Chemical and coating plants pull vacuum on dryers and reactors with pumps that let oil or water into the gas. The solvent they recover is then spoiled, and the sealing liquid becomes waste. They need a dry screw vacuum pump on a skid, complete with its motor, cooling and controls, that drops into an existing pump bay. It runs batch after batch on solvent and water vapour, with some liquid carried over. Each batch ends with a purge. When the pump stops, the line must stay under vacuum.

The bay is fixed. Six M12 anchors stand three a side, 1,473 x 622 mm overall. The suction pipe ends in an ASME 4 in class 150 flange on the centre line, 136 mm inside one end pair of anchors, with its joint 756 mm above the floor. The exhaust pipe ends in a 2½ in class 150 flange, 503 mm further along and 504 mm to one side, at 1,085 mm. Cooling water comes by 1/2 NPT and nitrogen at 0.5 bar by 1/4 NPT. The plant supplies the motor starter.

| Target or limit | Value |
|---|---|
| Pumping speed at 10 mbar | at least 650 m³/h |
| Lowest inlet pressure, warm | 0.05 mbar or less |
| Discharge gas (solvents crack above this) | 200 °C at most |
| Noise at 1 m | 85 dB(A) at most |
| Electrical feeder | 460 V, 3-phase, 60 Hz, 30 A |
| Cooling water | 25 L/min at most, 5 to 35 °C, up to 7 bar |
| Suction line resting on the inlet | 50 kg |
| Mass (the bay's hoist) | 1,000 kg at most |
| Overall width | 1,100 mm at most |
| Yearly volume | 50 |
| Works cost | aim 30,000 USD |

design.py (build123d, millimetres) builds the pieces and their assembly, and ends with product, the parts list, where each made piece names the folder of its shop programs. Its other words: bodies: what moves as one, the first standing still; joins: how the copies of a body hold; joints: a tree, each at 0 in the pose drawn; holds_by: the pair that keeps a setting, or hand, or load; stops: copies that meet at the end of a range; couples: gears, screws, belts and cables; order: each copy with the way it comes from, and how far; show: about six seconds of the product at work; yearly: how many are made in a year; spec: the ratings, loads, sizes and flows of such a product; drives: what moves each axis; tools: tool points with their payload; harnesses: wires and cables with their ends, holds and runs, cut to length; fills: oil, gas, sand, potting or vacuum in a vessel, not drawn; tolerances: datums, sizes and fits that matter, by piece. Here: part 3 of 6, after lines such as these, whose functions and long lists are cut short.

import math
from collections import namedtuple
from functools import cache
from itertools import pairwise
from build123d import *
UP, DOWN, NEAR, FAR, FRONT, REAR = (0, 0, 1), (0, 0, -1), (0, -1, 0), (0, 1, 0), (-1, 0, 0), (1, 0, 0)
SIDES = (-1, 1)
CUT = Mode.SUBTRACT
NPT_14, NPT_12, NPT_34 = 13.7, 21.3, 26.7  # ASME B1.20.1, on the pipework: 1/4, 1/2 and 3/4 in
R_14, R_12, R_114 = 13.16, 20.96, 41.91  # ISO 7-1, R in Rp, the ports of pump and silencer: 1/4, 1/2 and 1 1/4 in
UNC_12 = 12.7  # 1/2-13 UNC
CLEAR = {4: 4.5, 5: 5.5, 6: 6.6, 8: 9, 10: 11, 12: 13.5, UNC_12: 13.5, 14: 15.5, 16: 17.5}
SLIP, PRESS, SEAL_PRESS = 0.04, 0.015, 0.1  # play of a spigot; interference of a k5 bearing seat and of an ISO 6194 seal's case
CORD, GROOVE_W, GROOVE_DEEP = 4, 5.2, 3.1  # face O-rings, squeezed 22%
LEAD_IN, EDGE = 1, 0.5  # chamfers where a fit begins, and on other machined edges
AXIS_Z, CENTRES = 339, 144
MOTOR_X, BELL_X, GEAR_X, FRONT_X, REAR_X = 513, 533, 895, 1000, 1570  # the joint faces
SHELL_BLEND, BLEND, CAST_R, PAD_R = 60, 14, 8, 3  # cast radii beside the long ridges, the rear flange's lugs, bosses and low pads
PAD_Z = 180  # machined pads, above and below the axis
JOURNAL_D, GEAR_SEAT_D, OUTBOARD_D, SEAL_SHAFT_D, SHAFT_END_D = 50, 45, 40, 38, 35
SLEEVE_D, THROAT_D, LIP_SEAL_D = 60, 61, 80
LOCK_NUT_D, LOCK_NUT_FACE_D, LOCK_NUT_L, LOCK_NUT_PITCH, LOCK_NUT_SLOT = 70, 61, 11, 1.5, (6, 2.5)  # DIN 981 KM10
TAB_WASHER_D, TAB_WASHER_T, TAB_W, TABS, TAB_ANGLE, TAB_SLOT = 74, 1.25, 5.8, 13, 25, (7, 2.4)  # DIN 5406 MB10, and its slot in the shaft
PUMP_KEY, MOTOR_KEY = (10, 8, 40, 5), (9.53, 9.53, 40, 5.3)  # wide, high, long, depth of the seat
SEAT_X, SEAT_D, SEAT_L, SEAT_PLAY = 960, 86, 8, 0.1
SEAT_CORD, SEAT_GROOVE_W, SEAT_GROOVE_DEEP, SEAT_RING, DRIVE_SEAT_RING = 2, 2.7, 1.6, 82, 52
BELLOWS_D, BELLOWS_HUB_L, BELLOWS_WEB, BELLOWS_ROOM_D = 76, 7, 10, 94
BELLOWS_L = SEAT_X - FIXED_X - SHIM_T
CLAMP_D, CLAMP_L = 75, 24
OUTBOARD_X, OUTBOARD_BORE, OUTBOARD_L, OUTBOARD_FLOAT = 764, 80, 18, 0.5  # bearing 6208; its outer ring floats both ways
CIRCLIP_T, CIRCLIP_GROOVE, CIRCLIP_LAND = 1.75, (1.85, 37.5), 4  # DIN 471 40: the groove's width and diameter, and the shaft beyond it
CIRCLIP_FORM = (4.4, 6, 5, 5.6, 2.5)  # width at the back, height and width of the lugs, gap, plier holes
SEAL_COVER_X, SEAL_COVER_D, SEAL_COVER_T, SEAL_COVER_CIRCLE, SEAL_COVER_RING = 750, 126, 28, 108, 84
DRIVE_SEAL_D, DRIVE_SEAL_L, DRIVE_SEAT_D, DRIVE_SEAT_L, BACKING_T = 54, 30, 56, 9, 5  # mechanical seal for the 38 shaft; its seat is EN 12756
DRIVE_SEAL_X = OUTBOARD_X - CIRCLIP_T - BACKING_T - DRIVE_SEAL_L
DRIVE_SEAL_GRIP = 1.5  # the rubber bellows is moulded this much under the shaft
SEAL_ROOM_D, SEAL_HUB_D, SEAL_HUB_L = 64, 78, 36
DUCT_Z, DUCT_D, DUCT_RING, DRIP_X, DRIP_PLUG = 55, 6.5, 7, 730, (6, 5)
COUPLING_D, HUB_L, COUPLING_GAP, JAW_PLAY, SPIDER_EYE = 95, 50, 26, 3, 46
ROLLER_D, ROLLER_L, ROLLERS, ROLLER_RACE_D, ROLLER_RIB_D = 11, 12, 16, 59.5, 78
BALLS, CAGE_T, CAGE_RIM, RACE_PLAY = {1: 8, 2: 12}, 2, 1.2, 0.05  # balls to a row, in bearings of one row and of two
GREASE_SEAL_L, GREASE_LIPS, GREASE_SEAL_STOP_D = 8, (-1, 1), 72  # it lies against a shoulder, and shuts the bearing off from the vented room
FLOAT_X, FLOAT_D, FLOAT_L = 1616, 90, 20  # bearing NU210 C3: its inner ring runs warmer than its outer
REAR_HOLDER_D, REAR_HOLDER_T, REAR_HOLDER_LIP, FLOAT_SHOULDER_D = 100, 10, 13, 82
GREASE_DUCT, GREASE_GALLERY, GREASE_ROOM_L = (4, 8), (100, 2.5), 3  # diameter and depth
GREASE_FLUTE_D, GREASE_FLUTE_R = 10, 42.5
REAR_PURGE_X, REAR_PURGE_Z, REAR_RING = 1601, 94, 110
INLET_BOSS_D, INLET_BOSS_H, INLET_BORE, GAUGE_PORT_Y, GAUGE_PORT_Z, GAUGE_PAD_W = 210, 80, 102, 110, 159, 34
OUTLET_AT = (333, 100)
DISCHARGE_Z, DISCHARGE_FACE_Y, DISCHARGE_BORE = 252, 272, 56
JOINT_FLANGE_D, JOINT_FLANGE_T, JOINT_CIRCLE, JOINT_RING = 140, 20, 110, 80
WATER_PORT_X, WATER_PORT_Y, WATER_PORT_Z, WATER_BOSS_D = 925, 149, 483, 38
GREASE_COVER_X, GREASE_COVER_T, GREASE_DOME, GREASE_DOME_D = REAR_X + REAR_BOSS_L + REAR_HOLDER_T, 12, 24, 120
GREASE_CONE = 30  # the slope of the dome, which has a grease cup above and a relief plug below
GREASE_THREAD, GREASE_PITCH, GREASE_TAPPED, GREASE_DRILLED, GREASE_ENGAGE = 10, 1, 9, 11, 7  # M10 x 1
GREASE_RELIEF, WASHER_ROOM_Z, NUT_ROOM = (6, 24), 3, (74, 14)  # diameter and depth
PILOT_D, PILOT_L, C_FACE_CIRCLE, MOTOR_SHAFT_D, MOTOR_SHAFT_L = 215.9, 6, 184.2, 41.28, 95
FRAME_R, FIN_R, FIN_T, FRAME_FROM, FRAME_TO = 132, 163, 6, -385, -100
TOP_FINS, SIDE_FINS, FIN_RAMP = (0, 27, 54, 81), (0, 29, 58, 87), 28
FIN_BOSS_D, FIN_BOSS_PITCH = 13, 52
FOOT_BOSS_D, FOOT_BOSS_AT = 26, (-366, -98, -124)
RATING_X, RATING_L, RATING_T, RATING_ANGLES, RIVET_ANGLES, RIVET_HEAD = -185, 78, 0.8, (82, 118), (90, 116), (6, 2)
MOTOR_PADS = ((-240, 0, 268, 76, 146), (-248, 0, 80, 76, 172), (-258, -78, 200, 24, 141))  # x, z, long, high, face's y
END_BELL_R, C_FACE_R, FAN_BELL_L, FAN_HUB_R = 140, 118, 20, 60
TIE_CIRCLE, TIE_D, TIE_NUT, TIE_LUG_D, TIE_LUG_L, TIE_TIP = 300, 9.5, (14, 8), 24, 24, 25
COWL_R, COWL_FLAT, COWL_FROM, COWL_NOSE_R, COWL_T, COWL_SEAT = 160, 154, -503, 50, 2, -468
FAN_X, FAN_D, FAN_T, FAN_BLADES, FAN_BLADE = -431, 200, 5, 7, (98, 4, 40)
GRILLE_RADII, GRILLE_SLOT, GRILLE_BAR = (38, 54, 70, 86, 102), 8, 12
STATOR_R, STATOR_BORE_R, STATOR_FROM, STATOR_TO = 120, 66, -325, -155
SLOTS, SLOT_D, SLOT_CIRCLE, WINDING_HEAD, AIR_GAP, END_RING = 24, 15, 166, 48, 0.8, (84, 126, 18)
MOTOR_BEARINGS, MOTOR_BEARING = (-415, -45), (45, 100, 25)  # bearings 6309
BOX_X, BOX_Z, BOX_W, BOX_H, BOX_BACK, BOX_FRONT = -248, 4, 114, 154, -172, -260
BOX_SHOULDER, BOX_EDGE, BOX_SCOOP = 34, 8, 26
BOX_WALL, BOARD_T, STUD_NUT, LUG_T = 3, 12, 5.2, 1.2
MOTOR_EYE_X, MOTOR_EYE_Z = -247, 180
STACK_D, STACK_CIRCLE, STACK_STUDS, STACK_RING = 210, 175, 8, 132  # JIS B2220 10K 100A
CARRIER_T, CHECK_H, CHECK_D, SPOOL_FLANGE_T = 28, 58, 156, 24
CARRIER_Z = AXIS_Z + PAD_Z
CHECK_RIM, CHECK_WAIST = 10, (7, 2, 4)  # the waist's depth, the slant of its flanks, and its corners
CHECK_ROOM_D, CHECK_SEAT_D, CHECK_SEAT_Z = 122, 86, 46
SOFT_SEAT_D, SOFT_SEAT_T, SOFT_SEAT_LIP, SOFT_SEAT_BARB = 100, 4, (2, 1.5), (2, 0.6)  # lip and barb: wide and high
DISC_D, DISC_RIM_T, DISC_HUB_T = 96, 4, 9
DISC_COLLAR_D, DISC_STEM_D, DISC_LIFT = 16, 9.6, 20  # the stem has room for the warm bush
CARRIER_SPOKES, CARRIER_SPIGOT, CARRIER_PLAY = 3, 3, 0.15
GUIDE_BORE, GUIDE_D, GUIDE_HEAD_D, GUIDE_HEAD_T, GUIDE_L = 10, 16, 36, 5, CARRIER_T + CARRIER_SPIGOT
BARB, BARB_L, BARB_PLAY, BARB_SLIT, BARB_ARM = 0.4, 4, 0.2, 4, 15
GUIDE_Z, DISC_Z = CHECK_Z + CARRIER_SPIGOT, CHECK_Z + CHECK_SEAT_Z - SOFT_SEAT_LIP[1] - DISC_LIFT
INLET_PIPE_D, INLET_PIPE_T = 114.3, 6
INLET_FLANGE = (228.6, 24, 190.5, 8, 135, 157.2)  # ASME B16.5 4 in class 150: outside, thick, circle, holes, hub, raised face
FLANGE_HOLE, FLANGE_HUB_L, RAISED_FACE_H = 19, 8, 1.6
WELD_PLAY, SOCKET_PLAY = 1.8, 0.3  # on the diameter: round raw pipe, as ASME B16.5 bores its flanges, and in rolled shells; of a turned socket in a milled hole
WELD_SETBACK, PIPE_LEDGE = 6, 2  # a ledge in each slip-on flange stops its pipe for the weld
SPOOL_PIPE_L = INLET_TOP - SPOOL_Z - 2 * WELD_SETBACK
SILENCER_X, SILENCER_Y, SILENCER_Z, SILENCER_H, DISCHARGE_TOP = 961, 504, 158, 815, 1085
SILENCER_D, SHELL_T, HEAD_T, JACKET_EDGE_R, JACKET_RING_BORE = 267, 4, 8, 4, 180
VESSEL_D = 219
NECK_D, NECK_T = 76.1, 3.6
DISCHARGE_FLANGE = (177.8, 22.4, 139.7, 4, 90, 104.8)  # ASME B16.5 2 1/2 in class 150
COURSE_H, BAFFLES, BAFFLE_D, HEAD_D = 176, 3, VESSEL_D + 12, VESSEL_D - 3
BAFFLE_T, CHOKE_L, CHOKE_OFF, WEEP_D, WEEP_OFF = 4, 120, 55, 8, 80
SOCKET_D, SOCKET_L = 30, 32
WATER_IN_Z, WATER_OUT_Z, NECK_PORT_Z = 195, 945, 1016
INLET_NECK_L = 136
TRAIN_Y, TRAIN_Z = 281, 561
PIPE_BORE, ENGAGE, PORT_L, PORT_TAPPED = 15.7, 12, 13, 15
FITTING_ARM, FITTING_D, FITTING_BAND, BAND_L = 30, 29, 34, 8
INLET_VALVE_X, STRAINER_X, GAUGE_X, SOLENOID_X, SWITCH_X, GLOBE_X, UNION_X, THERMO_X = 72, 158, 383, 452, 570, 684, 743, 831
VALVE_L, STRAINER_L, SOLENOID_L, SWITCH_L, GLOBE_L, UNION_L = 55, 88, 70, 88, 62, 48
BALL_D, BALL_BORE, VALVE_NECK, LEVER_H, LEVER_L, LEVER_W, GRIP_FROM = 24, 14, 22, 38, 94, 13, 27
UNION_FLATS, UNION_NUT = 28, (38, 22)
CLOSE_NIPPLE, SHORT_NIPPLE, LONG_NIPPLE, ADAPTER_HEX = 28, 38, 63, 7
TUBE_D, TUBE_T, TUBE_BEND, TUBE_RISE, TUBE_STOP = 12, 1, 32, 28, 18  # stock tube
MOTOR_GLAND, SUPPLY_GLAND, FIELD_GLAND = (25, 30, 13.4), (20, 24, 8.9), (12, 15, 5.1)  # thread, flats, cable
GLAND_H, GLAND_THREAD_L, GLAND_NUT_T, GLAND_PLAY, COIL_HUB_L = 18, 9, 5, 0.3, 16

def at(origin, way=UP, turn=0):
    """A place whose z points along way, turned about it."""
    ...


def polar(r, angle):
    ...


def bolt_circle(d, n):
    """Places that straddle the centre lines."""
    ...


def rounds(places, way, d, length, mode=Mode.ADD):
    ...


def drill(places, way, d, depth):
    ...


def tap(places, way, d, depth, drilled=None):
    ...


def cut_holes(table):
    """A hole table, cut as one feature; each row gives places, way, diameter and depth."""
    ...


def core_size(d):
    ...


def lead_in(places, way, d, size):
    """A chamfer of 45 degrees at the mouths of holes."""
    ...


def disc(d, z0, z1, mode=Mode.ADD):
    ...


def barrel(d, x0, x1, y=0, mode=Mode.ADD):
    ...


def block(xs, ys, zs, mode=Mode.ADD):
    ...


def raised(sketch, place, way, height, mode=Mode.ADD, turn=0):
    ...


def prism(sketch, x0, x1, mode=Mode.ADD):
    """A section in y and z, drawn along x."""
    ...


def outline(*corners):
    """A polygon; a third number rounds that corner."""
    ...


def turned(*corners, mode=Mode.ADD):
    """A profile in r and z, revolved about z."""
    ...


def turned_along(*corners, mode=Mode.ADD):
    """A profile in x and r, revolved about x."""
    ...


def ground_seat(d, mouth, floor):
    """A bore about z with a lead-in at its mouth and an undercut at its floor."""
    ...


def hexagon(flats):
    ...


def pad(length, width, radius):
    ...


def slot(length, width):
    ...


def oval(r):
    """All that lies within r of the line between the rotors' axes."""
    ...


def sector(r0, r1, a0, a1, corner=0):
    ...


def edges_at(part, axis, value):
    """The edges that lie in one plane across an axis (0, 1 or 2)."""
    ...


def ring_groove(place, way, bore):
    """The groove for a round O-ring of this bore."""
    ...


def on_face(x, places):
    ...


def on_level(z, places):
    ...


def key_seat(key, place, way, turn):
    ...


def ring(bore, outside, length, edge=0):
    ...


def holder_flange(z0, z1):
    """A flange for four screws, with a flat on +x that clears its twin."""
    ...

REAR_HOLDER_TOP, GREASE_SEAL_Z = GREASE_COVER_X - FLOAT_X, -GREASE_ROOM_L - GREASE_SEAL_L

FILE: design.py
def make_rear_holder():
    with BuildPart() as holder:
        holder_flange(REAR_HOLDER_TOP - REAR_HOLDER_T, REAR_HOLDER_TOP)
        disc(REAR_HOLDER_D - SLIP, -REAR_HOLDER_LIP, REAR_HOLDER_TOP)
        chamfer(edges_at(holder, 2, -REAR_HOLDER_LIP), LEAD_IN)
        disc(GREASE_SEAL_STOP_D, -REAR_HOLDER_LIP, 0, CUT)
        disc(LIP_SEAL_D, GREASE_SEAL_Z, 0, CUT)
        disc(FLOAT_SHOULDER_D, -GREASE_ROOM_L + LEAD_IN, 0, CUT)
        lead_in([(0, 0, -GREASE_ROOM_L + LEAD_IN)], DOWN, LIP_SEAL_D, LEAD_IN)
        drill([(0, 0, REAR_HOLDER_TOP)], DOWN, *GREASE_GALLERY)
        ground_seat(FLOAT_D, REAR_HOLDER_TOP - GREASE_GALLERY[1], 0)
        drill([(-GREASE_FLUTE_R, 0, REAR_HOLDER_TOP)], DOWN, GREASE_FLUTE_D, REAR_HOLDER_TOP + GREASE_ROOM_L - EDGE)
        ring_groove((0, 0, REAR_HOLDER_TOP), DOWN, REAR_RING)
    return holder.part


GREASE_TOP_R = GREASE_DOME_D / 2 - (GREASE_DOME - GREASE_COVER_T) / math.tan(math.radians(GREASE_CONE))
GREASE_DUCT_R = (FLOAT_D + GREASE_GALLERY[0]) / 4


def grease_port(side):
    """Mouth and inward direction of a port halfway up the dome's cone, as a hole table takes them."""
    z, y = polar(1, GREASE_CONE)
    return [(0, side * (GREASE_DOME_D / 2 + GREASE_TOP_R) / 2, (GREASE_COVER_T + GREASE_DOME) / 2)], (0, -side * y, -z)


def grease_ways(cup_side):
    """The cup's port leads to the joint face, and only the relief port into the cover's room."""
    return [([(0, cup_side * GREASE_DUCT_R, 0)], UP, *GREASE_DUCT), (*grease_port(-cup_side), *GREASE_RELIEF)]


def grease_cover(cup_side):
    """The joint face is z = 0; the spigot holds the roller bearing's outer ring."""
    spigot = REAR_HOLDER_TOP - FLOAT_L
    with BuildPart() as cover:
        holder_flange(0, GREASE_COVER_T)
        turned((0, GREASE_COVER_T), (GREASE_DOME_D / 2, GREASE_COVER_T), (GREASE_TOP_R, GREASE_DOME, 5), (0, GREASE_DOME))
        disc(FLOAT_D - SLIP, -spigot, 0)
        chamfer(edges_at(cover, 2, -spigot), LEAD_IN)
        disc(FLOAT_SHOULDER_D, -spigot, WASHER_ROOM_Z, CUT)
        drill([(0, 0, 0)], UP, *NUT_ROOM)
        cut_holes({"threaded": [(*grease_port(side), GREASE_THREAD, GREASE_TAPPED) for side in SIDES],
                   "pointed": [*[(*grease_port(side), GREASE_THREAD - GREASE_PITCH, GREASE_DRILLED) for side in SIDES], *grease_ways(cup_side)]})
    return cover.part


def make_grease_cover():
    return grease_cover(1)


def make_driven_grease_cover():
    return grease_cover(-1)


DRIP_PORT, DRIP_L = (0, SEAL_COVER_D / 2, DRIP_X - SEAL_COVER_X), (SEAL_COVER_D - SEAL_ROOM_D) / 2 + 2
DUCT_L, DUCT_RING_SEAT = SEAL_COVER_X - DRIP_X + 4.5, (DUCT_RING + 2 * SEAT_CORD + 0.5, SEAT_GROOVE_DEEP)
DRIP_TAP = (DRIP_PLUG[0], 9, DRIP_L)


def make_seal_cover():
    """The joint face is z = 0; the spigot points to the bearing, and the hub holds the seal's seat."""
    spigot, face = OUTBOARD_X - OUTBOARD_FLOAT - SEAL_COVER_X, DRIVE_SEAL_X - SEAL_COVER_X
    with BuildPart() as cover:
        add(Pos(0, 0, -SEAL_COVER_T) * ring(SEAL_SHAFT_D + 2, SEAL_COVER_D, SEAL_COVER_T, LEAD_IN))
        add(Pos(0, 0, -SEAL_HUB_L) * ring(SEAL_SHAFT_D + 2, SEAL_HUB_D, SEAL_HUB_L, LEAD_IN))
        fillet(edges_at(cover, 2, -SEAL_COVER_T).sort_by(SortBy.LENGTH)[0], 2)
        disc(OUTBOARD_BORE - SLIP, 0, spigot)
        chamfer(edges_at(cover, 2, spigot), LEAD_IN)
        disc(DRIVE_SEAT_D, face - DRIVE_SEAT_L, spigot, CUT)
        disc(SEAL_ROOM_D, face, spigot, CUT)
        disc(OUTBOARD_BORE - 10, 0, spigot, CUT)
        lead_in([(0, 0, face)], DOWN, DRIVE_SEAT_D, LEAD_IN)
        ring_groove((0, 0, 0), DOWN, SEAL_COVER_RING)
        drill(on_level(0, bolt_circle(SEAL_COVER_CIRCLE, 4)), DOWN, CLEAR[8], SEAL_COVER_T)
        for sizes in ((DUCT_D, DUCT_L), DUCT_RING_SEAT):
            drill([(0, DUCT_Z, 0)], DOWN, *sizes)
        tap([DRIP_PORT], NEAR, *DRIP_TAP)
    return cover.part


def make_backing_ring():
    return ring(OUTBOARD_D + 0.1, DRIVE_SEAL_D, BACKING_T, EDGE)

def make_circlip():
    r, (back, lug, lug_w, gap, eye) = CIRCLIP_GROOVE[1] / 2, CIRCLIP_FORM
    across = (gap + lug_w) / 2
    with BuildPart() as clip:
        with BuildSketch():
            with Locations((-0.2 * back, 0)):
                Circle(r + 0.8 * back)
            with Locations(*[(r, side * across) for side in SIDES]):
                Rectangle(2 * lug, lug_w)
            with Locations(*[(r + lug / 2, side * across) for side in SIDES]):
                Circle(eye / 2, mode=CUT)
            Circle(r + lug, mode=Mode.INTERSECT)
            Circle(r, mode=CUT)
            Rectangle(2 * r, gap, align=(Align.MIN, Align.CENTER), mode=CUT)
        extrude(amount=CIRCLIP_T)
    return clip.part


def ball_rows(bore, outside, length, rows):
    """Radius of the ball track, ball radius and height of each row."""
    return (bore + outside) / 4, 0.145 * (outside - bore), [length * (k + 0.5) / rows for k in range(rows)]


def make_ball_bearing_outer(bore, outside, length, rows):
    track, ball, heights = ball_rows(bore, outside, length, rows)
    with BuildPart() as outer:
        add(ring(2 * track + 1.3 * ball, outside, length, 1))
        with Locations(*[(0, 0, z) for z in heights]):
            Torus(track, ball + RACE_PLAY, mode=CUT)
    return outer.part


def bearing_cage(track, middle, width):
    add(Pos(0, 0, middle - width / 2 - CAGE_RIM) * ring(2 * track - CAGE_T, 2 * track + CAGE_T, width + 2 * CAGE_RIM))


def make_ball_bearing_inner(bore, outside, length, rows):
    """The grooved inner ring with its balls and cages."""
    track, ball, heights = ball_rows(bore, outside, length, rows)
    with BuildPart() as inner:
        add(ring(bore, 2 * track - 1.3 * ball, length))
        with Locations(*[(0, 0, z) for z in heights]):
            Torus(track, 0.95 * ball, rotation=(0, 0, 180 / BALLS[rows]), mode=CUT)
        for z in heights:
            bearing_cage(track, z, 2 * ball)
            with Locations((0, 0, z)):
                with PolarLocations(track, BALLS[rows]):
                    Sphere(ball, rotation=(0, 0, 90))
    return inner.part


def make_roller_bearing_outer():
    """Two ribs guide the rollers; the plain inner ring slides under them as the rotor grows."""
    start = (FLOAT_L - ROLLER_L) / 2 - RACE_PLAY
    with BuildPart() as outer:
        add(ring(ROLLER_RIB_D, FLOAT_D, FLOAT_L, 1))
        disc(ROLLER_RACE_D + 2 * ROLLER_D, start, FLOAT_L - start, CUT)
    return outer.part


def make_roller_bearing_inner():
    track = (ROLLER_RACE_D + ROLLER_D) / 2 - RACE_PLAY
    with BuildPart() as inner:
        add(ring(JOURNAL_D, ROLLER_RACE_D, FLOAT_L, EDGE))
        bearing_cage(track, FLOAT_L / 2, ROLLER_L)
        with Locations((0, 0, FLOAT_L / 2)):
            with PolarLocations(track, ROLLERS):
                Cylinder(ROLLER_D / 2, ROLLER_L)
    return inner.part


def make_lock_nut():
    """It bears on z = 0; its cone clears the washer's tabs."""
    r, face, (width, deep) = LOCK_NUT_D / 2, LOCK_NUT_FACE_D / 2, LOCK_NUT_SLOT
    with BuildPart() as nut:
        turned((0, 0), (face, 0), (r, (r - face) * math.tan(math.radians(30))), (r, LOCK_NUT_L - EDGE), (r - EDGE, LOCK_NUT_L), (0, LOCK_NUT_L))
        disc(JOURNAL_D, 0, LOCK_NUT_L, CUT)
        with PolarLocations(r, 4):
            Box(2 * deep, width, 2 * LOCK_NUT_L, mode=CUT)
    return nut.part


def make_tab_washer():
    """The inner tab lies in the shaft's slot, and the outer tab in line with it is bent into the nut."""
    t, face, tip, floor = TAB_WASHER_T, LOCK_NUT_FACE_D / 2, TAB_WASHER_D / 2, LOCK_NUT_D / 2 - LOCK_NUT_SLOT[1] + 0.1
    rise = (tip - face) * math.tan(math.radians(TAB_ANGLE))
    free = outline((face - 1, 0), (face, 0), (tip, rise), (tip, rise + t), (face, t), (face - 1, t))
    bent = outline((face - 1, 0), (floor + t, 0, t + 1), (floor + t, 6), (floor, 6), (floor, t, 1), (face - 1, t))
    with BuildPart() as washer:
        add(ring(JOURNAL_D + 0.2, LOCK_NUT_FACE_D, t))
        block((JOURNAL_D / 2 - TAB_SLOT[1] + 0.1, face - 1), (-TAB_W / 2, TAB_W / 2), (0, t))
        for k in range(TABS):
            extrude(Rot(0, 0, 360 * k / TABS) * (Plane.XZ * (free if k else bent)), TAB_W / 2, both=True)
    return washer.part


def make_locking_assembly():
    screws = bolt_circle((GEAR_SEAT_D + CLAMP_D) / 2, 12)
    with BuildPart() as rings:
        add(ring(GEAR_SEAT_D - 2 * PRESS, CLAMP_D + 2 * PRESS, CLAMP_L, 1))  # as spread by its screws
        rounds(on_level(0, screws), DOWN, 13, 8)
        for place in on_level(-8, screws):
            raised(hexagon(6), place, UP, 4.5, CUT)
    return rings.part


def make_lip_seal(bore, outside, length, lips):
    """lips: 1 or -1 for the way along z that each one faces."""
    r, step = bore / 2, length / len(lips)
    lip = ((outside / 2 - 2, 0), (r + 3, 0), (r, 0.6 * step), (r, 0.85 * step), (r + 1, 0.85 * step), (r + 4, 1.5), (outside / 2 - 2, 1.5))
    with BuildPart() as seal:
        add(ring(outside - 5, outside + SEAL_PRESS, length, 0.5))
        for k, way in enumerate(lips):
            turned(*[(radius, (k + (way < 0)) * step + way * z) for radius, z in lip])
    return seal.part


def grooved_seat(bore, outside, length):
    """The still face of a mechanical seal, with a groove for the O-ring that holds and seals it in its housing."""
    with BuildPart() as seat:
        add(ring(bore, outside - SEAT_PLAY, length, EDGE))
        add(Pos(0, 0, (length - SEAT_GROOVE_W) / 2) * ring(outside - 2 * SEAT_GROOVE_DEEP, outside + 1, SEAT_GROOVE_W), mode=CUT)
    return seat.part


def make_seal_seat():
    return grooved_seat(SLEEVE_D + 2, SEAT_D, SEAT_L)


def make_seal_bellows():
    """A collar that is clamped between sleeve and shim, the welded bellows and the carbon face."""
    r, big = SLEEVE_D / 2, BELLOWS_D / 2
    folds = [(big - 4 * (k % 2), BELLOWS_WEB + 2 + 1.5 * k) for k in range(9)]
    with BuildPart() as head:
        turned((0, 0), (r, 0), (r, BELLOWS_HUB_L), (big, BELLOWS_HUB_L), *folds, (big, BELLOWS_L - 2), (big - 2, BELLOWS_L - 2), (big - 2, BELLOWS_L),
               (r + 2, BELLOWS_L), (r + 2, BELLOWS_WEB), (0, BELLOWS_WEB))
        disc(JOURNAL_D + SLIP, 0, BELLOWS_WEB, CUT)
    return head.part


def make_drive_seal_seat():
    return grooved_seat(SEAL_SHAFT_D + 2, DRIVE_SEAT_D, DRIVE_SEAT_L)


def make_drive_seal_head():
    """Its rubber bellows grips the shaft and lies on the backing ring; the spring round it presses the carbon face, at z = 0."""
    r, big, back, cup, wire = SEAL_SHAFT_D / 2, DRIVE_SEAL_D / 2, DRIVE_SEAL_L, 10, 3
    grip = (SEAL_SHAFT_D - DRIVE_SEAL_GRIP) / 2
    with BuildPart() as head:
        turned((r + 2, 0), (r + 5, 0), (r + 5, 2), (big, 2), (big, cup), (r + 4, cup), (r + 4, back - wire), (big, back - wire), (big, back),
               (grip, back), (grip, back - cup), (r + 2, back - cup - 2))
        with Locations(*[(0, 0, z) for z in (cup + 1, (cup + back - wire) / 2, back - wire - 1)]):
            Torus(r + 5.3, wire / 2)
    return head.part


def make_o_ring(bore, cord=CORD):
    with BuildPart() as seal:
        Torus((bore + cord) / 2, cord / 2)
    return seal.part


def make_oval_o_ring(r):
    with BuildPart() as seal:
        with BuildSketch(Plane.YZ):
            with Locations((r, 0)):
                Circle(CORD / 2)
        sweep(path=oval(r).face().outer_wire())
    return seal.part


def make_key(key):
    with BuildPart() as part:
        extrude(slot(key[2], key[0]), key[1])
    return part.part


def make_coupling_hub(bore, key, jaw_angle):
    """The shaft's end lies on z = 0, the jaws point to +z, and key and set screw lie toward -x."""
    with BuildPart() as hub:
        disc(COUPLING_D - 15, -HUB_L, 0)
        disc(COUPLING_D, -14, 0)
        disc(bore, -HUB_L, 0, CUT)
        block((key[3] - key[1] - bore / 2 - 0.3, 0), (-key[0] / 2, key[0] / 2), (-HUB_L, 0), CUT)
        drill([(0, 0, -HUB_L / 2)], FRONT, 8, COUPLING_D / 2)
        for k in range(4):
            extrude(sector(SPIDER_EYE / 2 + 6, COUPLING_D / 2 - 0.2, jaw_angle + 90 * k - 12, jaw_angle + 90 * k + 12), COUPLING_GAP - JAW_PLAY, dir=UP)
    return hub.part


def make_coupling_spider():
    thick = COUPLING_GAP - 2 * JAW_PLAY
    with BuildPart() as spider:
        add(ring(SPIDER_EYE, SPIDER_EYE + 11, thick))
        for k in range(8):
            extrude(sector(SPIDER_EYE / 2 + 2, COUPLING_D / 2 - 0.5, 45 * k + 12, 45 * k + 33), thick, dir=UP)
    return spider.part


# ---------------------------------------------------------------- motor (bought), about x from its face

TIE_BOLTS = bolt_circle(TIE_CIRCLE, 4)
TERMINALS = [(BOX_X + k * 22, BOX_Z + 50) for k in (-1, 0, 1)]
LEAD_OUT = (BOX_X, BOX_BACK - BOX_WALL, -12)
EARTH_STUD, EARTH_SHANK = (BOX_X - 30, BOX_BACK - BOX_WALL, -30), 14
BOX_ENTRY = (BOX_X + BOX_W / 2, BOX_BACK - 38, BOX_Z - 50)


def motor_fins():
    with BuildPart() as fins:
        with BuildSketch(Plane.YZ.offset(FRAME_FROM)):
            for offsets, turn in ((TOP_FINS, 90), (SIDE_FINS, 0)):
                for off in {side * off for off in offsets for side in SIDES}:
                    with Locations(polar(off, turn + 90)):
                        SlotOverall(2 * math.sqrt(FIN_R ** 2 - off ** 2) - 1, FIN_T, rotation=turn)
            Circle(FRAME_R - 1)
            Circle(FRAME_R - 6, mode=CUT)
        extrude(amount=FRAME_TO - FRAME_FROM)
        turned_along((FRAME_FROM, 0), (FRAME_FROM, FRAME_R + 6), (FRAME_FROM + FIN_RAMP, FIN_R + 2, 20), (FRAME_TO - FIN_RAMP, FIN_R + 2, 20),
                     (FRAME_TO, FRAME_R + 6), (FRAME_TO, 0), mode=Mode.INTERSECT)
        block((FRAME_FROM, FRAME_TO), (-FIN_R, 0), (FIN_T - SIDE_FINS[2], SIDE_FINS[2] - FIN_T), CUT)
    return fins.part


def lead_way(d, mode):
    """The winding's leads run from its head, along the side pad, into the terminal box"""
    head, y = STATOR_TO + 24, -STATOR_R - 14
    rounds([(head, 28 - STATOR_R, LEAD_OUT[2])], NEAR, d - 1, 42, mode)
    rounds([(head + d / 2, y, LEAD_OUT[2])], FRONT, d, head - BOX_X + d, mode)
    rounds([LEAD_OUT], FAR, d - 1, y - LEAD_OUT[1], mode)


def tie_lugs():
    with BuildPart() as lugs:
        extrude(slot(TIE_CIRCLE + TIE_LUG_D, TIE_LUG_D), TIE_LUG_L, taper=4)
        fillet(lugs.edges().filter_by(Plane.XY), 2)
    return lugs.part


def grease_nipple(place, way):
    with BuildPart(mode=Mode.PRIVATE) as nipple:
        turned((0, 0), (4, 0), (4, 14), (2.5, 17), (3.3, 20, 2), (2, 23), (0, 23))
        raised(hexagon(11), (0, 0, 8), UP, 5)
    add(at(place, way) * nipple.part)


def make_motor_frame():
    back = FRAME_FROM - FAN_BELL_L
    with BuildPart() as frame:
        turned_along((PILOT_L, 0), (PILOT_L, PILOT_D / 2), (0, PILOT_D / 2), (0, C_FACE_R), (-6, C_FACE_R), (-22, END_BELL_R - 2, 40),
                     (FRAME_TO, END_BELL_R, PAD_R), (FRAME_TO, FRAME_R), (back, FRAME_R, 15), (back, FAN_HUB_R + 2),
                     (back - FAN_BELL_L, FAN_HUB_R - 2), (back - FAN_BELL_L, 0))
        for x, z, long, high, face in MOTOR_PADS:
            raised(pad(long, high, 5), (x, -face, z), FAR, 50)
        # Four through bolts clamp the end bells by their lugs, and carry the cowl on spacers
        for angle in (45, 135):
            raised(slot(TIE_CIRCLE + TIE_NUT[0], TIE_NUT[0]), (FRAME_FROM - PAD_R, 0, 0), FRONT, FAN_BELL_L - 2 * PAD_R, turn=angle)
            add(at((FRAME_TO + PAD_R + 1, 0, 0), REAR, angle) * tie_lugs())
        rounds(on_face(COWL_SEAT - TIE_TIP, TIE_BOLTS), REAR, TIE_D, FRAME_TO + TIE_LUG_L + TIE_D - COWL_SEAT + TIE_TIP)
        rounds(on_face(COWL_SEAT + COWL_T, TIE_BOLTS), REAR, TIE_D + 2, back + PAD_R - COWL_SEAT)
        for place in on_face(COWL_SEAT, TIE_BOLTS):
            raised(hexagon(TIE_NUT[0]), place, FRONT, TIE_NUT[1])
        rounds([(MOTOR_EYE_X, 0, MOTOR_EYE_Z)], DOWN, 22, MOTOR_EYE_Z - STATOR_R)
        rounds([(MOTOR_EYE_X + k * FIN_BOSS_PITCH, side * TOP_FINS[-1], FRAME_R + 9) for k in (-1, 0, 1) for side in SIDES], DOWN, FIN_BOSS_D, 46)
        rounds([FOOT_BOSS_AT], FAR, FOOT_BOSS_D, -FOOT_BOSS_AT[1] - TOP_FINS[-2])
        grease_nipple((-32, *polar(END_BELL_R - 12, 203)), (0, *polar(1, 203)))
        tap(on_face(PILOT_L, bolt_circle(C_FACE_CIRCLE, 4)), FRONT, UNC_12, 24)
        barrel(2 * STATOR_R, FRAME_FROM - 5, MOTOR_BEARINGS[1], mode=CUT)
        drill([(x, 0, 0) for x in MOTOR_BEARINGS], REAR, *MOTOR_BEARING[1:])
        barrel(MOTOR_BEARING[0] + 1, back - FAN_BELL_L, PILOT_L, mode=CUT)
        lead_way(20, CUT)
        drill([EARTH_STUD], FAR, 6, EARTH_SHANK + 2)
        add(motor_fins())
        tap([(MOTOR_EYE_X, 0, MOTOR_EYE_Z)], DOWN, 12, 24)
    return frame.part


def make_motor_stator():
    with BuildPart() as stator:
        barrel(2 * STATOR_R, STATOR_FROM, STATOR_TO)
        barrel(2 * STATOR_BORE_R, STATOR_FROM, STATOR_TO, mode=CUT)
        drill(on_face(STATOR_FROM, bolt_circle(SLOT_CIRCLE, SLOTS)), REAR, SLOT_D, STATOR_TO - STATOR_FROM)
    return stator.part


def make_motor_winding():
    inner, outer = STATOR_BORE_R + 5, STATOR_R - 12
    with BuildPart() as winding:
        rounds(on_face(STATOR_FROM, bolt_circle(SLOT_CIRCLE, SLOTS)), REAR, SLOT_D - 0.5, STATOR_TO - STATOR_FROM)
        for x, out in ((STATOR_FROM, -WINDING_HEAD), (STATOR_TO, WINDING_HEAD)):
            turned_along((x, inner), (x, outer), (x + out, outer, 16), (x + out, inner, 16))
        lead_way(18, Mode.ADD)
    return winding.part


def make_motor_shaft():
    """With the cage rotor and the fan."""
    with BuildPart() as shaft:
        barrel(MOTOR_SHAFT_D, PILOT_L, MOTOR_SHAFT_L)
        barrel(MOTOR_BEARING[0], FAN_X - FAN_BLADE[2], PILOT_L)
        barrel(MOTOR_BEARING[0] + 9, MOTOR_BEARINGS[0] + MOTOR_BEARING[2], MOTOR_BEARINGS[1])
        barrel(2 * (STATOR_BORE_R - AIR_GAP), STATOR_FROM, STATOR_TO)
        add([at((x, 0, 0), way) * ring(*END_RING) for x, way in ((STATOR_FROM, FRONT), (STATOR_TO, REAR))])
        barrel(FAN_D, FAN_X - FAN_T, FAN_X)
        with BuildSketch(Plane.YZ.offset(FAN_X - FAN_T)):
            with PolarLocations(FAN_D / 3, FAN_BLADES):
                Rectangle(*FAN_BLADE[:2])
        extrude(amount=-FAN_BLADE[2])
        key_seat(MOTOR_KEY, (MOTOR_SHAFT_L - HUB_L / 2, -MOTOR_SHAFT_D / 2, 0), FAR, 0)
    return shaft.part


def cowl_profile(wall, mode):
    """Drawn round, with a flat on each side."""
    with BuildPart(mode=Mode.PRIVATE) as shape:
        turned_along((COWL_FROM + wall, 0), (COWL_FROM + wall, COWL_R - wall, COWL_NOSE_R - wall), (FRAME_FROM, COWL_R - wall), (FRAME_FROM, 0))
        block((COWL_FROM - 1, 0), (wall - COWL_FLAT, COWL_FLAT - wall), (-FIN_R, FIN_R), Mode.INTERSECT)
    add(shape.part, mode=mode)


def make_fan_cowl():
    with BuildPart() as dimples:
        rounds(on_face(COWL_SEAT + COWL_T, TIE_BOLTS), FRONT, 30, 40)
        cowl_profile(COWL_T / 2, Mode.INTERSECT)
    with BuildPart() as cowl:
        cowl_profile(0, Mode.ADD)
        cowl_profile(COWL_T, CUT)
        add(dimples.part)
        drill(on_face(COWL_SEAT, TIE_BOLTS), FRONT, 26, 40)
        drill(on_face(COWL_SEAT, TIE_BOLTS), REAR, TIE_D + 0.5, COWL_T)
        with BuildSketch(Plane.YZ.offset(COWL_FROM)):
            for r in reversed(GRILLE_RADII):
                Circle(r + GRILLE_SLOT / 2)
                Circle(r - GRILLE_SLOT / 2, mode=CUT)
            for angle, bar in ((0, GRILLE_BAR), (60, GRILLE_BAR / 2), (120, GRILLE_BAR / 2)):
                Rectangle(2 * COWL_R, bar, rotation=angle, mode=CUT)
        extrude(amount=COWL_T, mode=CUT)
        grease_nipple((FRAME_FROM - 17, *polar(COWL_R - 1, 72)), (0, *polar(1, 72)))
    return cowl.part


def terminal_box_shape(wall):
    top, bottom, front, back = BOX_Z + BOX_H / 2 - wall, BOX_Z - BOX_H / 2 + wall, BOX_FRONT + wall, BOX_BACK - wall
    with BuildPart() as shape:
        prism(outline((back, bottom), (back, top), (front, top, BOX_SHOULDER - wall), (front, bottom, BOX_EDGE + 2 - wall)),
              BOX_X - BOX_W / 2 + wall, BOX_X + BOX_W / 2 - wall)
        fillet(shape.edges().filter_by(Axis.X, reverse=True) - edges_at(shape, 1, back), BOX_EDGE - wall)
    return shape.part


def terminal_box_half(lid):
    """The box parts on a slant, from its top rear to its bottom front edge; two screws sit in scoops of the lid."""
    slant = Vector(0, -BOX_H, BOX_BACK - BOX_FRONT - BOX_EDGE).normalized()
    screws = [Vector(BOX_X + side * (BOX_W / 2 - 4), (BOX_BACK + BOX_FRONT) / 2, BOX_Z) for side in SIDES]
    scoops = [screw + (side * 7, 0, 0) for screw, side in zip(screws, SIDES)]
    with BuildPart() as room:
        add(terminal_box_shape(BOX_WALL))
        drill([scoop - slant * 8 for scoop in scoops], tuple(slant), BOX_SCOOP + 2 * BOX_WALL, BOX_H)
    with BuildPart() as half:
        add(terminal_box_shape(0))
        add(room.part, mode=CUT)
        drill([scoop + slant * 4 for scoop in scoops], tuple(slant), BOX_SCOOP, BOX_H)
        for screw in screws:
            raised(hexagon(8), screw + slant * 4, tuple(slant), 4)
        drill([BOX_ENTRY], FRONT, MOTOR_GLAND[0] + GLAND_PLAY, BOX_WALL + 1)
        drill([LEAD_OUT], FAR, 19, BOX_WALL)
        drill([EARTH_STUD], FAR, 6, BOX_WALL)
        split(bisect_by=Plane(screws[0], z_dir=slant), keep=Keep.TOP if lid else Keep.BOTTOM)
    return half.part


def make_terminal_box():
    return terminal_box_half(False)


def make_terminal_lid():
    return terminal_box_half(True)


def make_terminal_board():
    with BuildPart() as board:
        raised(pad(66, 24, 4), (BOX_X, BOX_BACK - BOX_WALL, TERMINALS[0][1]), NEAR, BOARD_T)
    return board.part


def make_terminal_stud():
    with BuildPart() as stud:
        disc(6, 0, 3 * STUD_NUT + 2 * LUG_T + 2)
        for k in range(3):  # a lug lies between each two nuts
            raised(hexagon(10), (0, 0, k * (STUD_NUT + LUG_T)), UP, STUD_NUT)
    return stud.part


def make_earth_stud():
    """It is screwed through the box into the frame."""
    with BuildPart() as stud:
        add(make_terminal_stud())
        disc(6, -EARTH_SHANK, 0)
    return stud.part


def make_rating_plate():
    head, high = RIVET_HEAD
    with BuildPart() as rivet:
        turned((0, 0), (head / 2, 0), (head / 2, high, high - EDGE), (0, high))
    with BuildPart() as plate:
        prism(sector(FIN_R, FIN_R + RATING_T, *RATING_ANGLES), RATING_X - RATING_L / 2, RATING_X + RATING_L / 2)
        add([at((RATING_X, *polar(FIN_R + RATING_T / 2, angle)), (0, *polar(1, angle))) * rivet.part for angle in RIVET_ANGLES])
    return plate.part


def make_gland(thread, flats, cable):
    """As tightened on its cable."""
    with BuildPart() as gland:
        disc(thread, -GLAND_THREAD_L, 0)
        extrude(hexagon(flats), 4)
        turned((0, 4), (flats / 2 - 1, 4), (flats / 2 - 1, GLAND_H, 3), (0, GLAND_H))
        disc(cable, -GLAND_THREAD_L, GLAND_H, CUT)
    return gland.part


def make_gland_nut(thread, flats, _):
    with BuildPart() as nut:
        chamfered_hexagon(flats + 2, GLAND_NUT_T)
        disc(thread, 0, GLAND_NUT_T, CUT)
    return nut.part


# ---------------------------------------------------------------- inlet check valve and spool

SOFT_SEAT_GROOVE = (SOFT_SEAT_D + 2 * (SOFT_SEAT_BARB[1] + BARB_PLAY), CHECK_SEAT_Z + SOFT_SEAT_T - SOFT_SEAT_BARB[0], CHECK_SEAT_Z + SOFT_SEAT_T)


def carrier_window():
    return sector(18, INLET_BORE / 2, 10, 360 / CARRIER_SPOKES - 10, corner=6)


def make_valve_carrier():
    """The ring under the check valve; its spigot centres the body, and its spokes carry the stem's bush"""
    with BuildPart() as carrier:
        add(ring(GUIDE_D, STACK_D, CARRIER_T, LEAD_IN))
        add(ring(GUIDE_D, CHECK_ROOM_D - CARRIER_PLAY, GUIDE_L, EDGE))
        lead_in([(0, 0, GUIDE_L)], DOWN, GUIDE_D, EDGE)
        for k in range(CARRIER_SPOKES):
            raised(carrier_window(), (0, 0, 0), UP, GUIDE_L, CUT, 360 / CARRIER_SPOKES * k)
        drill(on_level(0, bolt_circle(STACK_CIRCLE, STACK_STUDS)), UP, FLANGE_HOLE, CARRIER_T)
        ring_groove((0, 0, CARRIER_T), DOWN, STACK_RING)
    return carrier.part


def make_check_body():
    rim, (deep, slant, corner), floor = CHECK_D / 2, CHECK_WAIST, CHECK_SEAT_Z + SOFT_SEAT_T
    land, bevel = CHECK_RIM - EDGE, EDGE / (1 - slant / deep)  # the waist's lips are broken at 45 degrees
    with BuildPart() as body:
        turned((CHECK_ROOM_D / 2, 0), (rim, 0), (rim, land), (rim - bevel, land + bevel), (rim - deep, CHECK_RIM + slant, corner),
               (rim - deep, CHECK_H - CHECK_RIM - slant, corner), (rim - bevel, CHECK_H - land - bevel), (rim, CHECK_H - land), (rim, CHECK_H),
               (INLET_BORE / 2, CHECK_H), (CHECK_SEAT_D / 2, floor + 3), (CHECK_SEAT_D / 2, floor), (SOFT_SEAT_D / 2, floor),
               (SOFT_SEAT_D / 2, CHECK_SEAT_Z + EDGE), (SOFT_SEAT_D / 2 + EDGE, CHECK_SEAT_Z), (CHECK_ROOM_D / 2, CHECK_SEAT_Z, 3))
        chamfer(edges_at(body, 2, 0) + edges_at(body, 2, CHECK_H).sort_by(SortBy.LENGTH)[-1:], EDGE)
        disc(*SOFT_SEAT_GROOVE, CUT)
    return body.part


def make_check_seat():
    """The lip stands below z = 0; the barb snaps into the body's groove, and the disc presses the ring tight on its floor."""
    bore, r, (lip_w, lip_h), (barb_w, barb_h) = CHECK_SEAT_D / 2, SOFT_SEAT_D / 2, SOFT_SEAT_LIP, SOFT_SEAT_BARB
    catch = SOFT_SEAT_T - barb_w
    with BuildPart() as seat:
        turned((bore, -lip_h), (bore + lip_w, -lip_h), (bore + lip_w + lip_h, 0), (r, 0), (r, catch), (r + barb_h, catch), (r + barb_h, catch + EDGE),
               (r, SOFT_SEAT_T), (bore, SOFT_SEAT_T))
    return seat.part


def make_check_disc():
    """The seat face is z = 0; the collar on the stem rests on the bush."""
    rim, collar, stem = (d / 2 for d in (DISC_D, DISC_COLLAR_D, DISC_STEM_D))
    stop, end = GUIDE_Z + GUIDE_HEAD_T - DISC_Z, CARRIER_Z - DISC_LIFT - DISC_Z
    with BuildPart() as poppet:
        turned((0, 0), (rim, 0), (rim, -DISC_RIM_T), (collar, -DISC_HUB_T, 2),
               (collar, stop), (stem, stop), (stem, end + LEAD_IN), (stem - LEAD_IN, end), (0, end))
    return poppet.part


def make_check_bush():
    """Its head keeps it out of the rotors and carries the open disc; its four barbed arms snap out under the carrier."""
    r, neck = GUIDE_D / 2, -GUIDE_L - BARB_PLAY
    tip = neck - BARB_L
    with BuildPart() as bush:
        turned((0, 0), (r, 0), (r, neck), (r + BARB, neck), (r + BARB, neck - LEAD_IN), (r - BARB, tip), (0, tip))
        disc(GUIDE_HEAD_D, 0, GUIDE_HEAD_T)
        chamfer(edges_at(bush, 2, GUIDE_HEAD_T), LEAD_IN)
        disc(GUIDE_BORE, tip, GUIDE_HEAD_T, CUT)
        with Locations(*[at((0, 0, tip), UP, turn) for turn in (0, 90)]):
            Box(GUIDE_HEAD_D, BARB_SLIT, 2 * BARB_ARM, mode=CUT)
    return bush.part


SPOOL_FLANGE = (STACK_D, SPOOL_FLANGE_T, STACK_CIRCLE, STACK_STUDS, FLANGE_HOLE, INLET_PIPE_D)
JOINT_FLANGE = (JOINT_FLANGE_D, JOINT_FLANGE_T, JOINT_CIRCLE, 4, CLEAR[12], NECK_D)


def plate_flange(outside, thick, circle, holes, hole_d, pipe):
    with BuildPart() as flange:
        add(ring(pipe - 2 * PIPE_LEDGE, outside, thick, 1))
        disc(pipe + WELD_PLAY, WELD_SETBACK, thick, CUT)
        drill(on_level(0, bolt_circle(circle, holes)), UP, hole_d, thick)
    return flange.part


def slip_on_flange(sizes, pipe):
    """ASME B16.5 class 150, with its raised face on z = 0."""
    outside, thick, circle, holes, hub, face = sizes
    bore, top = pipe / 2 - PIPE_LEDGE, thick + FLANGE_HUB_L
    with BuildPart() as flange:
        add(Pos(0, 0, RAISED_FACE_H) * plate_flange(outside, thick - RAISED_FACE_H, circle, holes, FLANGE_HOLE, pipe))
        turned((bore, 0), (face / 2, 0), (face / 2 + RAISED_FACE_H, RAISED_FACE_H), (hub / 2 + 2 * PAD_R, thick), (hub / 2, thick, PAD_R),
               (hub / 2, top - LEAD_IN), (hub / 2 - LEAD_IN, top), (bore, top))
        disc(pipe + WELD_PLAY, WELD_SETBACK, top, CUT)
        lead_in([(0, 0, 0)], UP, 2 * bore, LEAD_IN)
        for z, way in ((RAISED_FACE_H, UP), (thick, DOWN)):
            lead_in(on_level(z, bolt_circle(circle, holes)), way, FLANGE_HOLE, EDGE)
    return flange.part


def make_spool_flange():
    with BuildPart() as flange:
        add(plate_flange(*SPOOL_FLANGE))
        ring_groove((0, 0, 0), UP, STACK_RING)
    return flange.part


def make_spool_pipe():
    return ring(INLET_PIPE_D - 2 * INLET_PIPE_T, INLET_PIPE_D, SPOOL_PIPE_L)


def make_inlet_flange():
    return slip_on_flange(INLET_FLANGE, INLET_PIPE_D)


# ---------------------------------------------------------------- silencer

NECK_BORE = NECK_D - 2 * NECK_T
VESSEL_Z, TOP_HEAD_Z = SILENCER_Z + 2 * HEAD_T, SILENCER_Z + SILENCER_H - 2 * HEAD_T
BAFFLES_Z = [TOP_HEAD_Z - k * (COURSE_H + BAFFLE_T) for k in range(BAFFLES, 0, -1)]
OUTLET_NECK_Z = TOP_HEAD_Z + HEAD_T
JACKET_SOCKETS = ((FRONT, WATER_OUT_Z), (FRONT, WATER_IN_Z), (REAR, WATER_IN_Z))
JACKET_MOUTH = SILENCER_D / 2 - 7.5 + SOCKET_L
OUTLET_NECK_L = DISCHARGE_TOP - WELD_SETBACK - OUTLET_NECK_Z
NECK_MOUTH = NECK_D / 2 - 7 + SOCKET_L
TUBE_LEGS = (SILENCER_Y - OUTLET_AT[1], AXIS_Z + PAD_Z + TUBE_RISE - WATER_IN_Z, FRONT_X + OUTLET_AT[0] - SILENCER_X - JACKET_MOUTH - TUBE_STOP)
DRAIN_MOUTH_Z = SILENCER_Z + HEAD_T - SOCKET_L


# Diameter, height, and each branch's way, height and diameter
JACKET_SHELL = (SILENCER_D, SILENCER_H - 2 * HEAD_T, [(NEAR, DISCHARGE_Z - SILENCER_Z - HEAD_T, NECK_D),
                                                      *[(way, z - SILENCER_Z - HEAD_T, SOCKET_D) for way, z in JACKET_SOCKETS]])
VESSEL_SHELL = (VESSEL_D, BAFFLES_Z[0] - VESSEL_Z, [(NEAR, DISCHARGE_Z - VESSEL_Z, NECK_D)])
VESSEL_COURSE = (VESSEL_D, COURSE_H, [])


def branch_hole(shell_d, z, branch_d):
    """Its middle, half its height, and the slope of its sides: it is cut before the shell is rolled, and opens outward for the weld. The branch lies on its sill."""
    r = (branch_d + WELD_PLAY) / 2
    return z + WELD_PLAY / 2, r, math.tan(math.asin(r / (shell_d / 2 - SHELL_T)))


def rolled_shell(d, height, branches):
    with BuildPart() as shell:
        add(Rot(0, 0, 90) * ring(d - 2 * SHELL_T, d, height))
        for way, *branch in branches:
            z, r, slope = branch_hole(d, *branch)
            for out in (d / 2 - 4 * SHELL_T, d / 2 + SHELL_T):
                with BuildSketch(Plane((0, 0, z), x_dir=UP, z_dir=way).offset(out)):
                    Circle(r)
                    scale(by=(1, out * slope / r, 1))
            loft(mode=CUT)
    return shell.part


def make_jacket_shell():
    return rolled_shell(*JACKET_SHELL)


def make_vessel_shell():
    return rolled_shell(*VESSEL_SHELL)


def make_vessel_course():
    return rolled_shell(*VESSEL_COURSE)


def make_jacket_ring():
    with BuildPart() as closure:
        disc(SILENCER_D, 0, HEAD_T)
        fillet(edges_at(closure, 2, HEAD_T), JACKET_EDGE_R)
        disc(JACKET_RING_BORE, 0, HEAD_T, CUT)
    return closure.part


def make_top_head():
    return ring(NECK_BORE, HEAD_D, HEAD_T)


def make_bottom_head():
    return ring(core_size(R_12), HEAD_D, HEAD_T)


def make_baffle():
    with BuildPart() as baffle:
        disc(BAFFLE_D, 0, BAFFLE_T)
        drill([(CHOKE_OFF, 0, 0)], UP, NECK_BORE, BAFFLE_T)
        drill([(-WEEP_OFF, 0, 0)], UP, WEEP_D, BAFFLE_T)  # condensate runs through
    return baffle.part

def neck_pipe(length):
    return ring(NECK_BORE, NECK_D, length)


def make_choke_tube():
    return neck_pipe(CHOKE_L)


def make_inlet_neck():
    return neck_pipe(INLET_NECK_L)


def make_outlet_neck():
    with BuildPart() as neck:
        add(neck_pipe(OUTLET_NECK_L))
        drill([(0, 0, NECK_PORT_Z - OUTLET_NECK_Z)], REAR, SOCKET_D + SOCKET_PLAY, NECK_D)
    return neck.part


def make_joint_flange():
    return plate_flange(*JOINT_FLANGE)


def make_discharge_flange():
    return slip_on_flange(DISCHARGE_FLANGE, NECK_D)


def make_socket():
    """A weld-in half coupling, ISO 7-1 Rp 1/2, with its mouth on z = 0."""
    with BuildPart() as socket:
        add(ring(core_size(R_12), SOCKET_D, SOCKET_L, 0.5))
        tap([(0, 0, 0)], UP, R_12, PORT_TAPPED)
    return socket.part


def make_transfer_tube():
    """From the corner of the elbow on the casing, across, down, and forward to the silencer's jacket."""
    across, down, forward = TUBE_LEGS
    with BuildPart() as tube:
        with BuildLine():
            FilletPolyline((0, TUBE_STOP, 0), (0, across, 0), (0, across, -down), (-forward, across, -down), radius=TUBE_BEND)
        with BuildSketch(Plane.XZ.offset(-TUBE_STOP)):
            Circle(TUBE_D / 2)
            Circle(TUBE_D / 2 - TUBE_T, mode=CUT)
        sweep()
    return tube.part


# ---------------------------------------------------------------- pipes, and bought valves, instruments and fittings

STUB = FITTING_ARM - ENGAGE  # from a fitting's middle to the end of the pipe in it
SUPPLY_PIPE_X = STRAINER_X + STRAINER_L / 2 - ENGAGE
SUPPLY_PIPE_L = GAUGE_X - STUB - SUPPLY_PIPE_X
CROSS_PIPE_L = TRAIN_Y - WATER_PORT_Y - 2 * STUB
DOWN_PIPE_L = TRAIN_Z - STUB - WATER_PORT_Z + ENGAGE


def make_nipple(length):
    return ring(PIPE_BORE, NPT_12, length, 1)


def make_supply_pipe():
    return make_nipple(SUPPLY_PIPE_L)


def make_cross_pipe():
    return make_nipple(CROSS_PIPE_L)


def make_adapter_nipple(length):
    """R 1/2 at z = 0, and 1/2 NPT at its other end."""
    with BuildPart() as pipe:
        add(make_nipple(length))
        add(ring(R_12, NPT_12, PORT_TAPPED), mode=CUT)
    return pipe.part


def make_down_pipe():
    return make_adapter_nipple(DOWN_PIPE_L)


def make_drain_nipple():
    with BuildPart() as adapter:
        disc(R_12, -ENGAGE, 1)
        hexagon_boss((0, 0, 1), UP, 24, ADAPTER_HEX - 2)
        disc(NPT_12, ADAPTER_HEX - 1, ADAPTER_HEX + ENGAGE)
        disc(BALL_BORE, -ENGAGE, ADAPTER_HEX + ENGAGE, CUT)
    return adapter.part


def hexagon_boss(place, way, flats, height, turn=0):
    with BuildPart(mode=Mode.PRIVATE) as boss:
        chamfered_hexagon(flats, height)
    add(at(place, way, turn) * boss.part)


def hexagon_ends(length, flats):
    for side in SIDES:
        hexagon_boss((side * length / 2, 0, 0), (-side, 0, 0), flats, PORT_L + 1, 30)


def end_ports(length, thread=NPT_12):
    for side in SIDES:
        drill([(side * length / 2, 0, 0)], (-side, 0, 0), thread, PORT_L)


def make_tee(arm=FITTING_ARM, thread=NPT_12, banded=True):
    grow = thread - NPT_12
    with BuildPart() as tee:
        barrel(FITTING_D + grow, -arm, arm)
        disc(FITTING_D + grow - 0.5, 0, arm)
        if banded:
            rounds([(-arm, 0, 0), (arm - BAND_L, 0, 0)], REAR, FITTING_BAND + grow, BAND_L)
            disc(FITTING_BAND + grow, arm - BAND_L, arm)
            fillet(tee.edges().filter_by(GeomType.CIRCLE).group_by(SortBy.RADIUS)[-1], 2)
        else:
            chamfer(tee.edges().filter_by(GeomType.CIRCLE), LEAD_IN)
        barrel(PIPE_BORE + 2 + grow, -arm, arm, mode=CUT)
        disc(PIPE_BORE + grow, 0, arm, CUT)
        end_ports(2 * arm, thread)
        disc(thread, arm - PORT_L, arm, CUT)
    return tee.part


def make_elbow():
    """Its mouths face +x and +z."""
    with BuildPart() as elbow:
        for mouth, way in (((FITTING_ARM, 0, 0), FRONT), ((0, 0, FITTING_ARM), DOWN)):
            add(at(mouth, way) * ring(NPT_12, FITTING_BAND, BAND_L, 1.5))
        with BuildLine():
            FilletPolyline((0, 0, FITTING_ARM), (0, 0, 0), (FITTING_ARM, 0, 0), radius=16)
        with BuildSketch(Plane.XY.offset(FITTING_ARM)):
            Circle(FITTING_D / 2)
            Circle(PIPE_BORE / 2 + 1, mode=CUT)
        sweep()
        drill([(FITTING_ARM, 0, 0)], FRONT, NPT_12, PORT_L)
        drill([(0, 0, FITTING_ARM)], DOWN, NPT_12, PORT_L)
    return elbow.part


def make_bush(male, female, flats, height):
    with BuildPart() as bush:
        chamfered_hexagon(flats, height)
        disc(male, -ENGAGE, 0)
        disc(female - 3, -ENGAGE, height, CUT)
        disc(female, height - PORT_L, height, CUT)
    return bush.part


def make_union():
    with BuildPart() as union:
        hexagon_ends(UNION_L, UNION_FLATS)
        hexagon_boss((-UNION_NUT[1] / 2, 0, 0), REAR, *UNION_NUT)
        barrel(PIPE_BORE, -UNION_L / 2, UNION_L / 2, mode=CUT)
        end_ports(UNION_L)
    return union.part
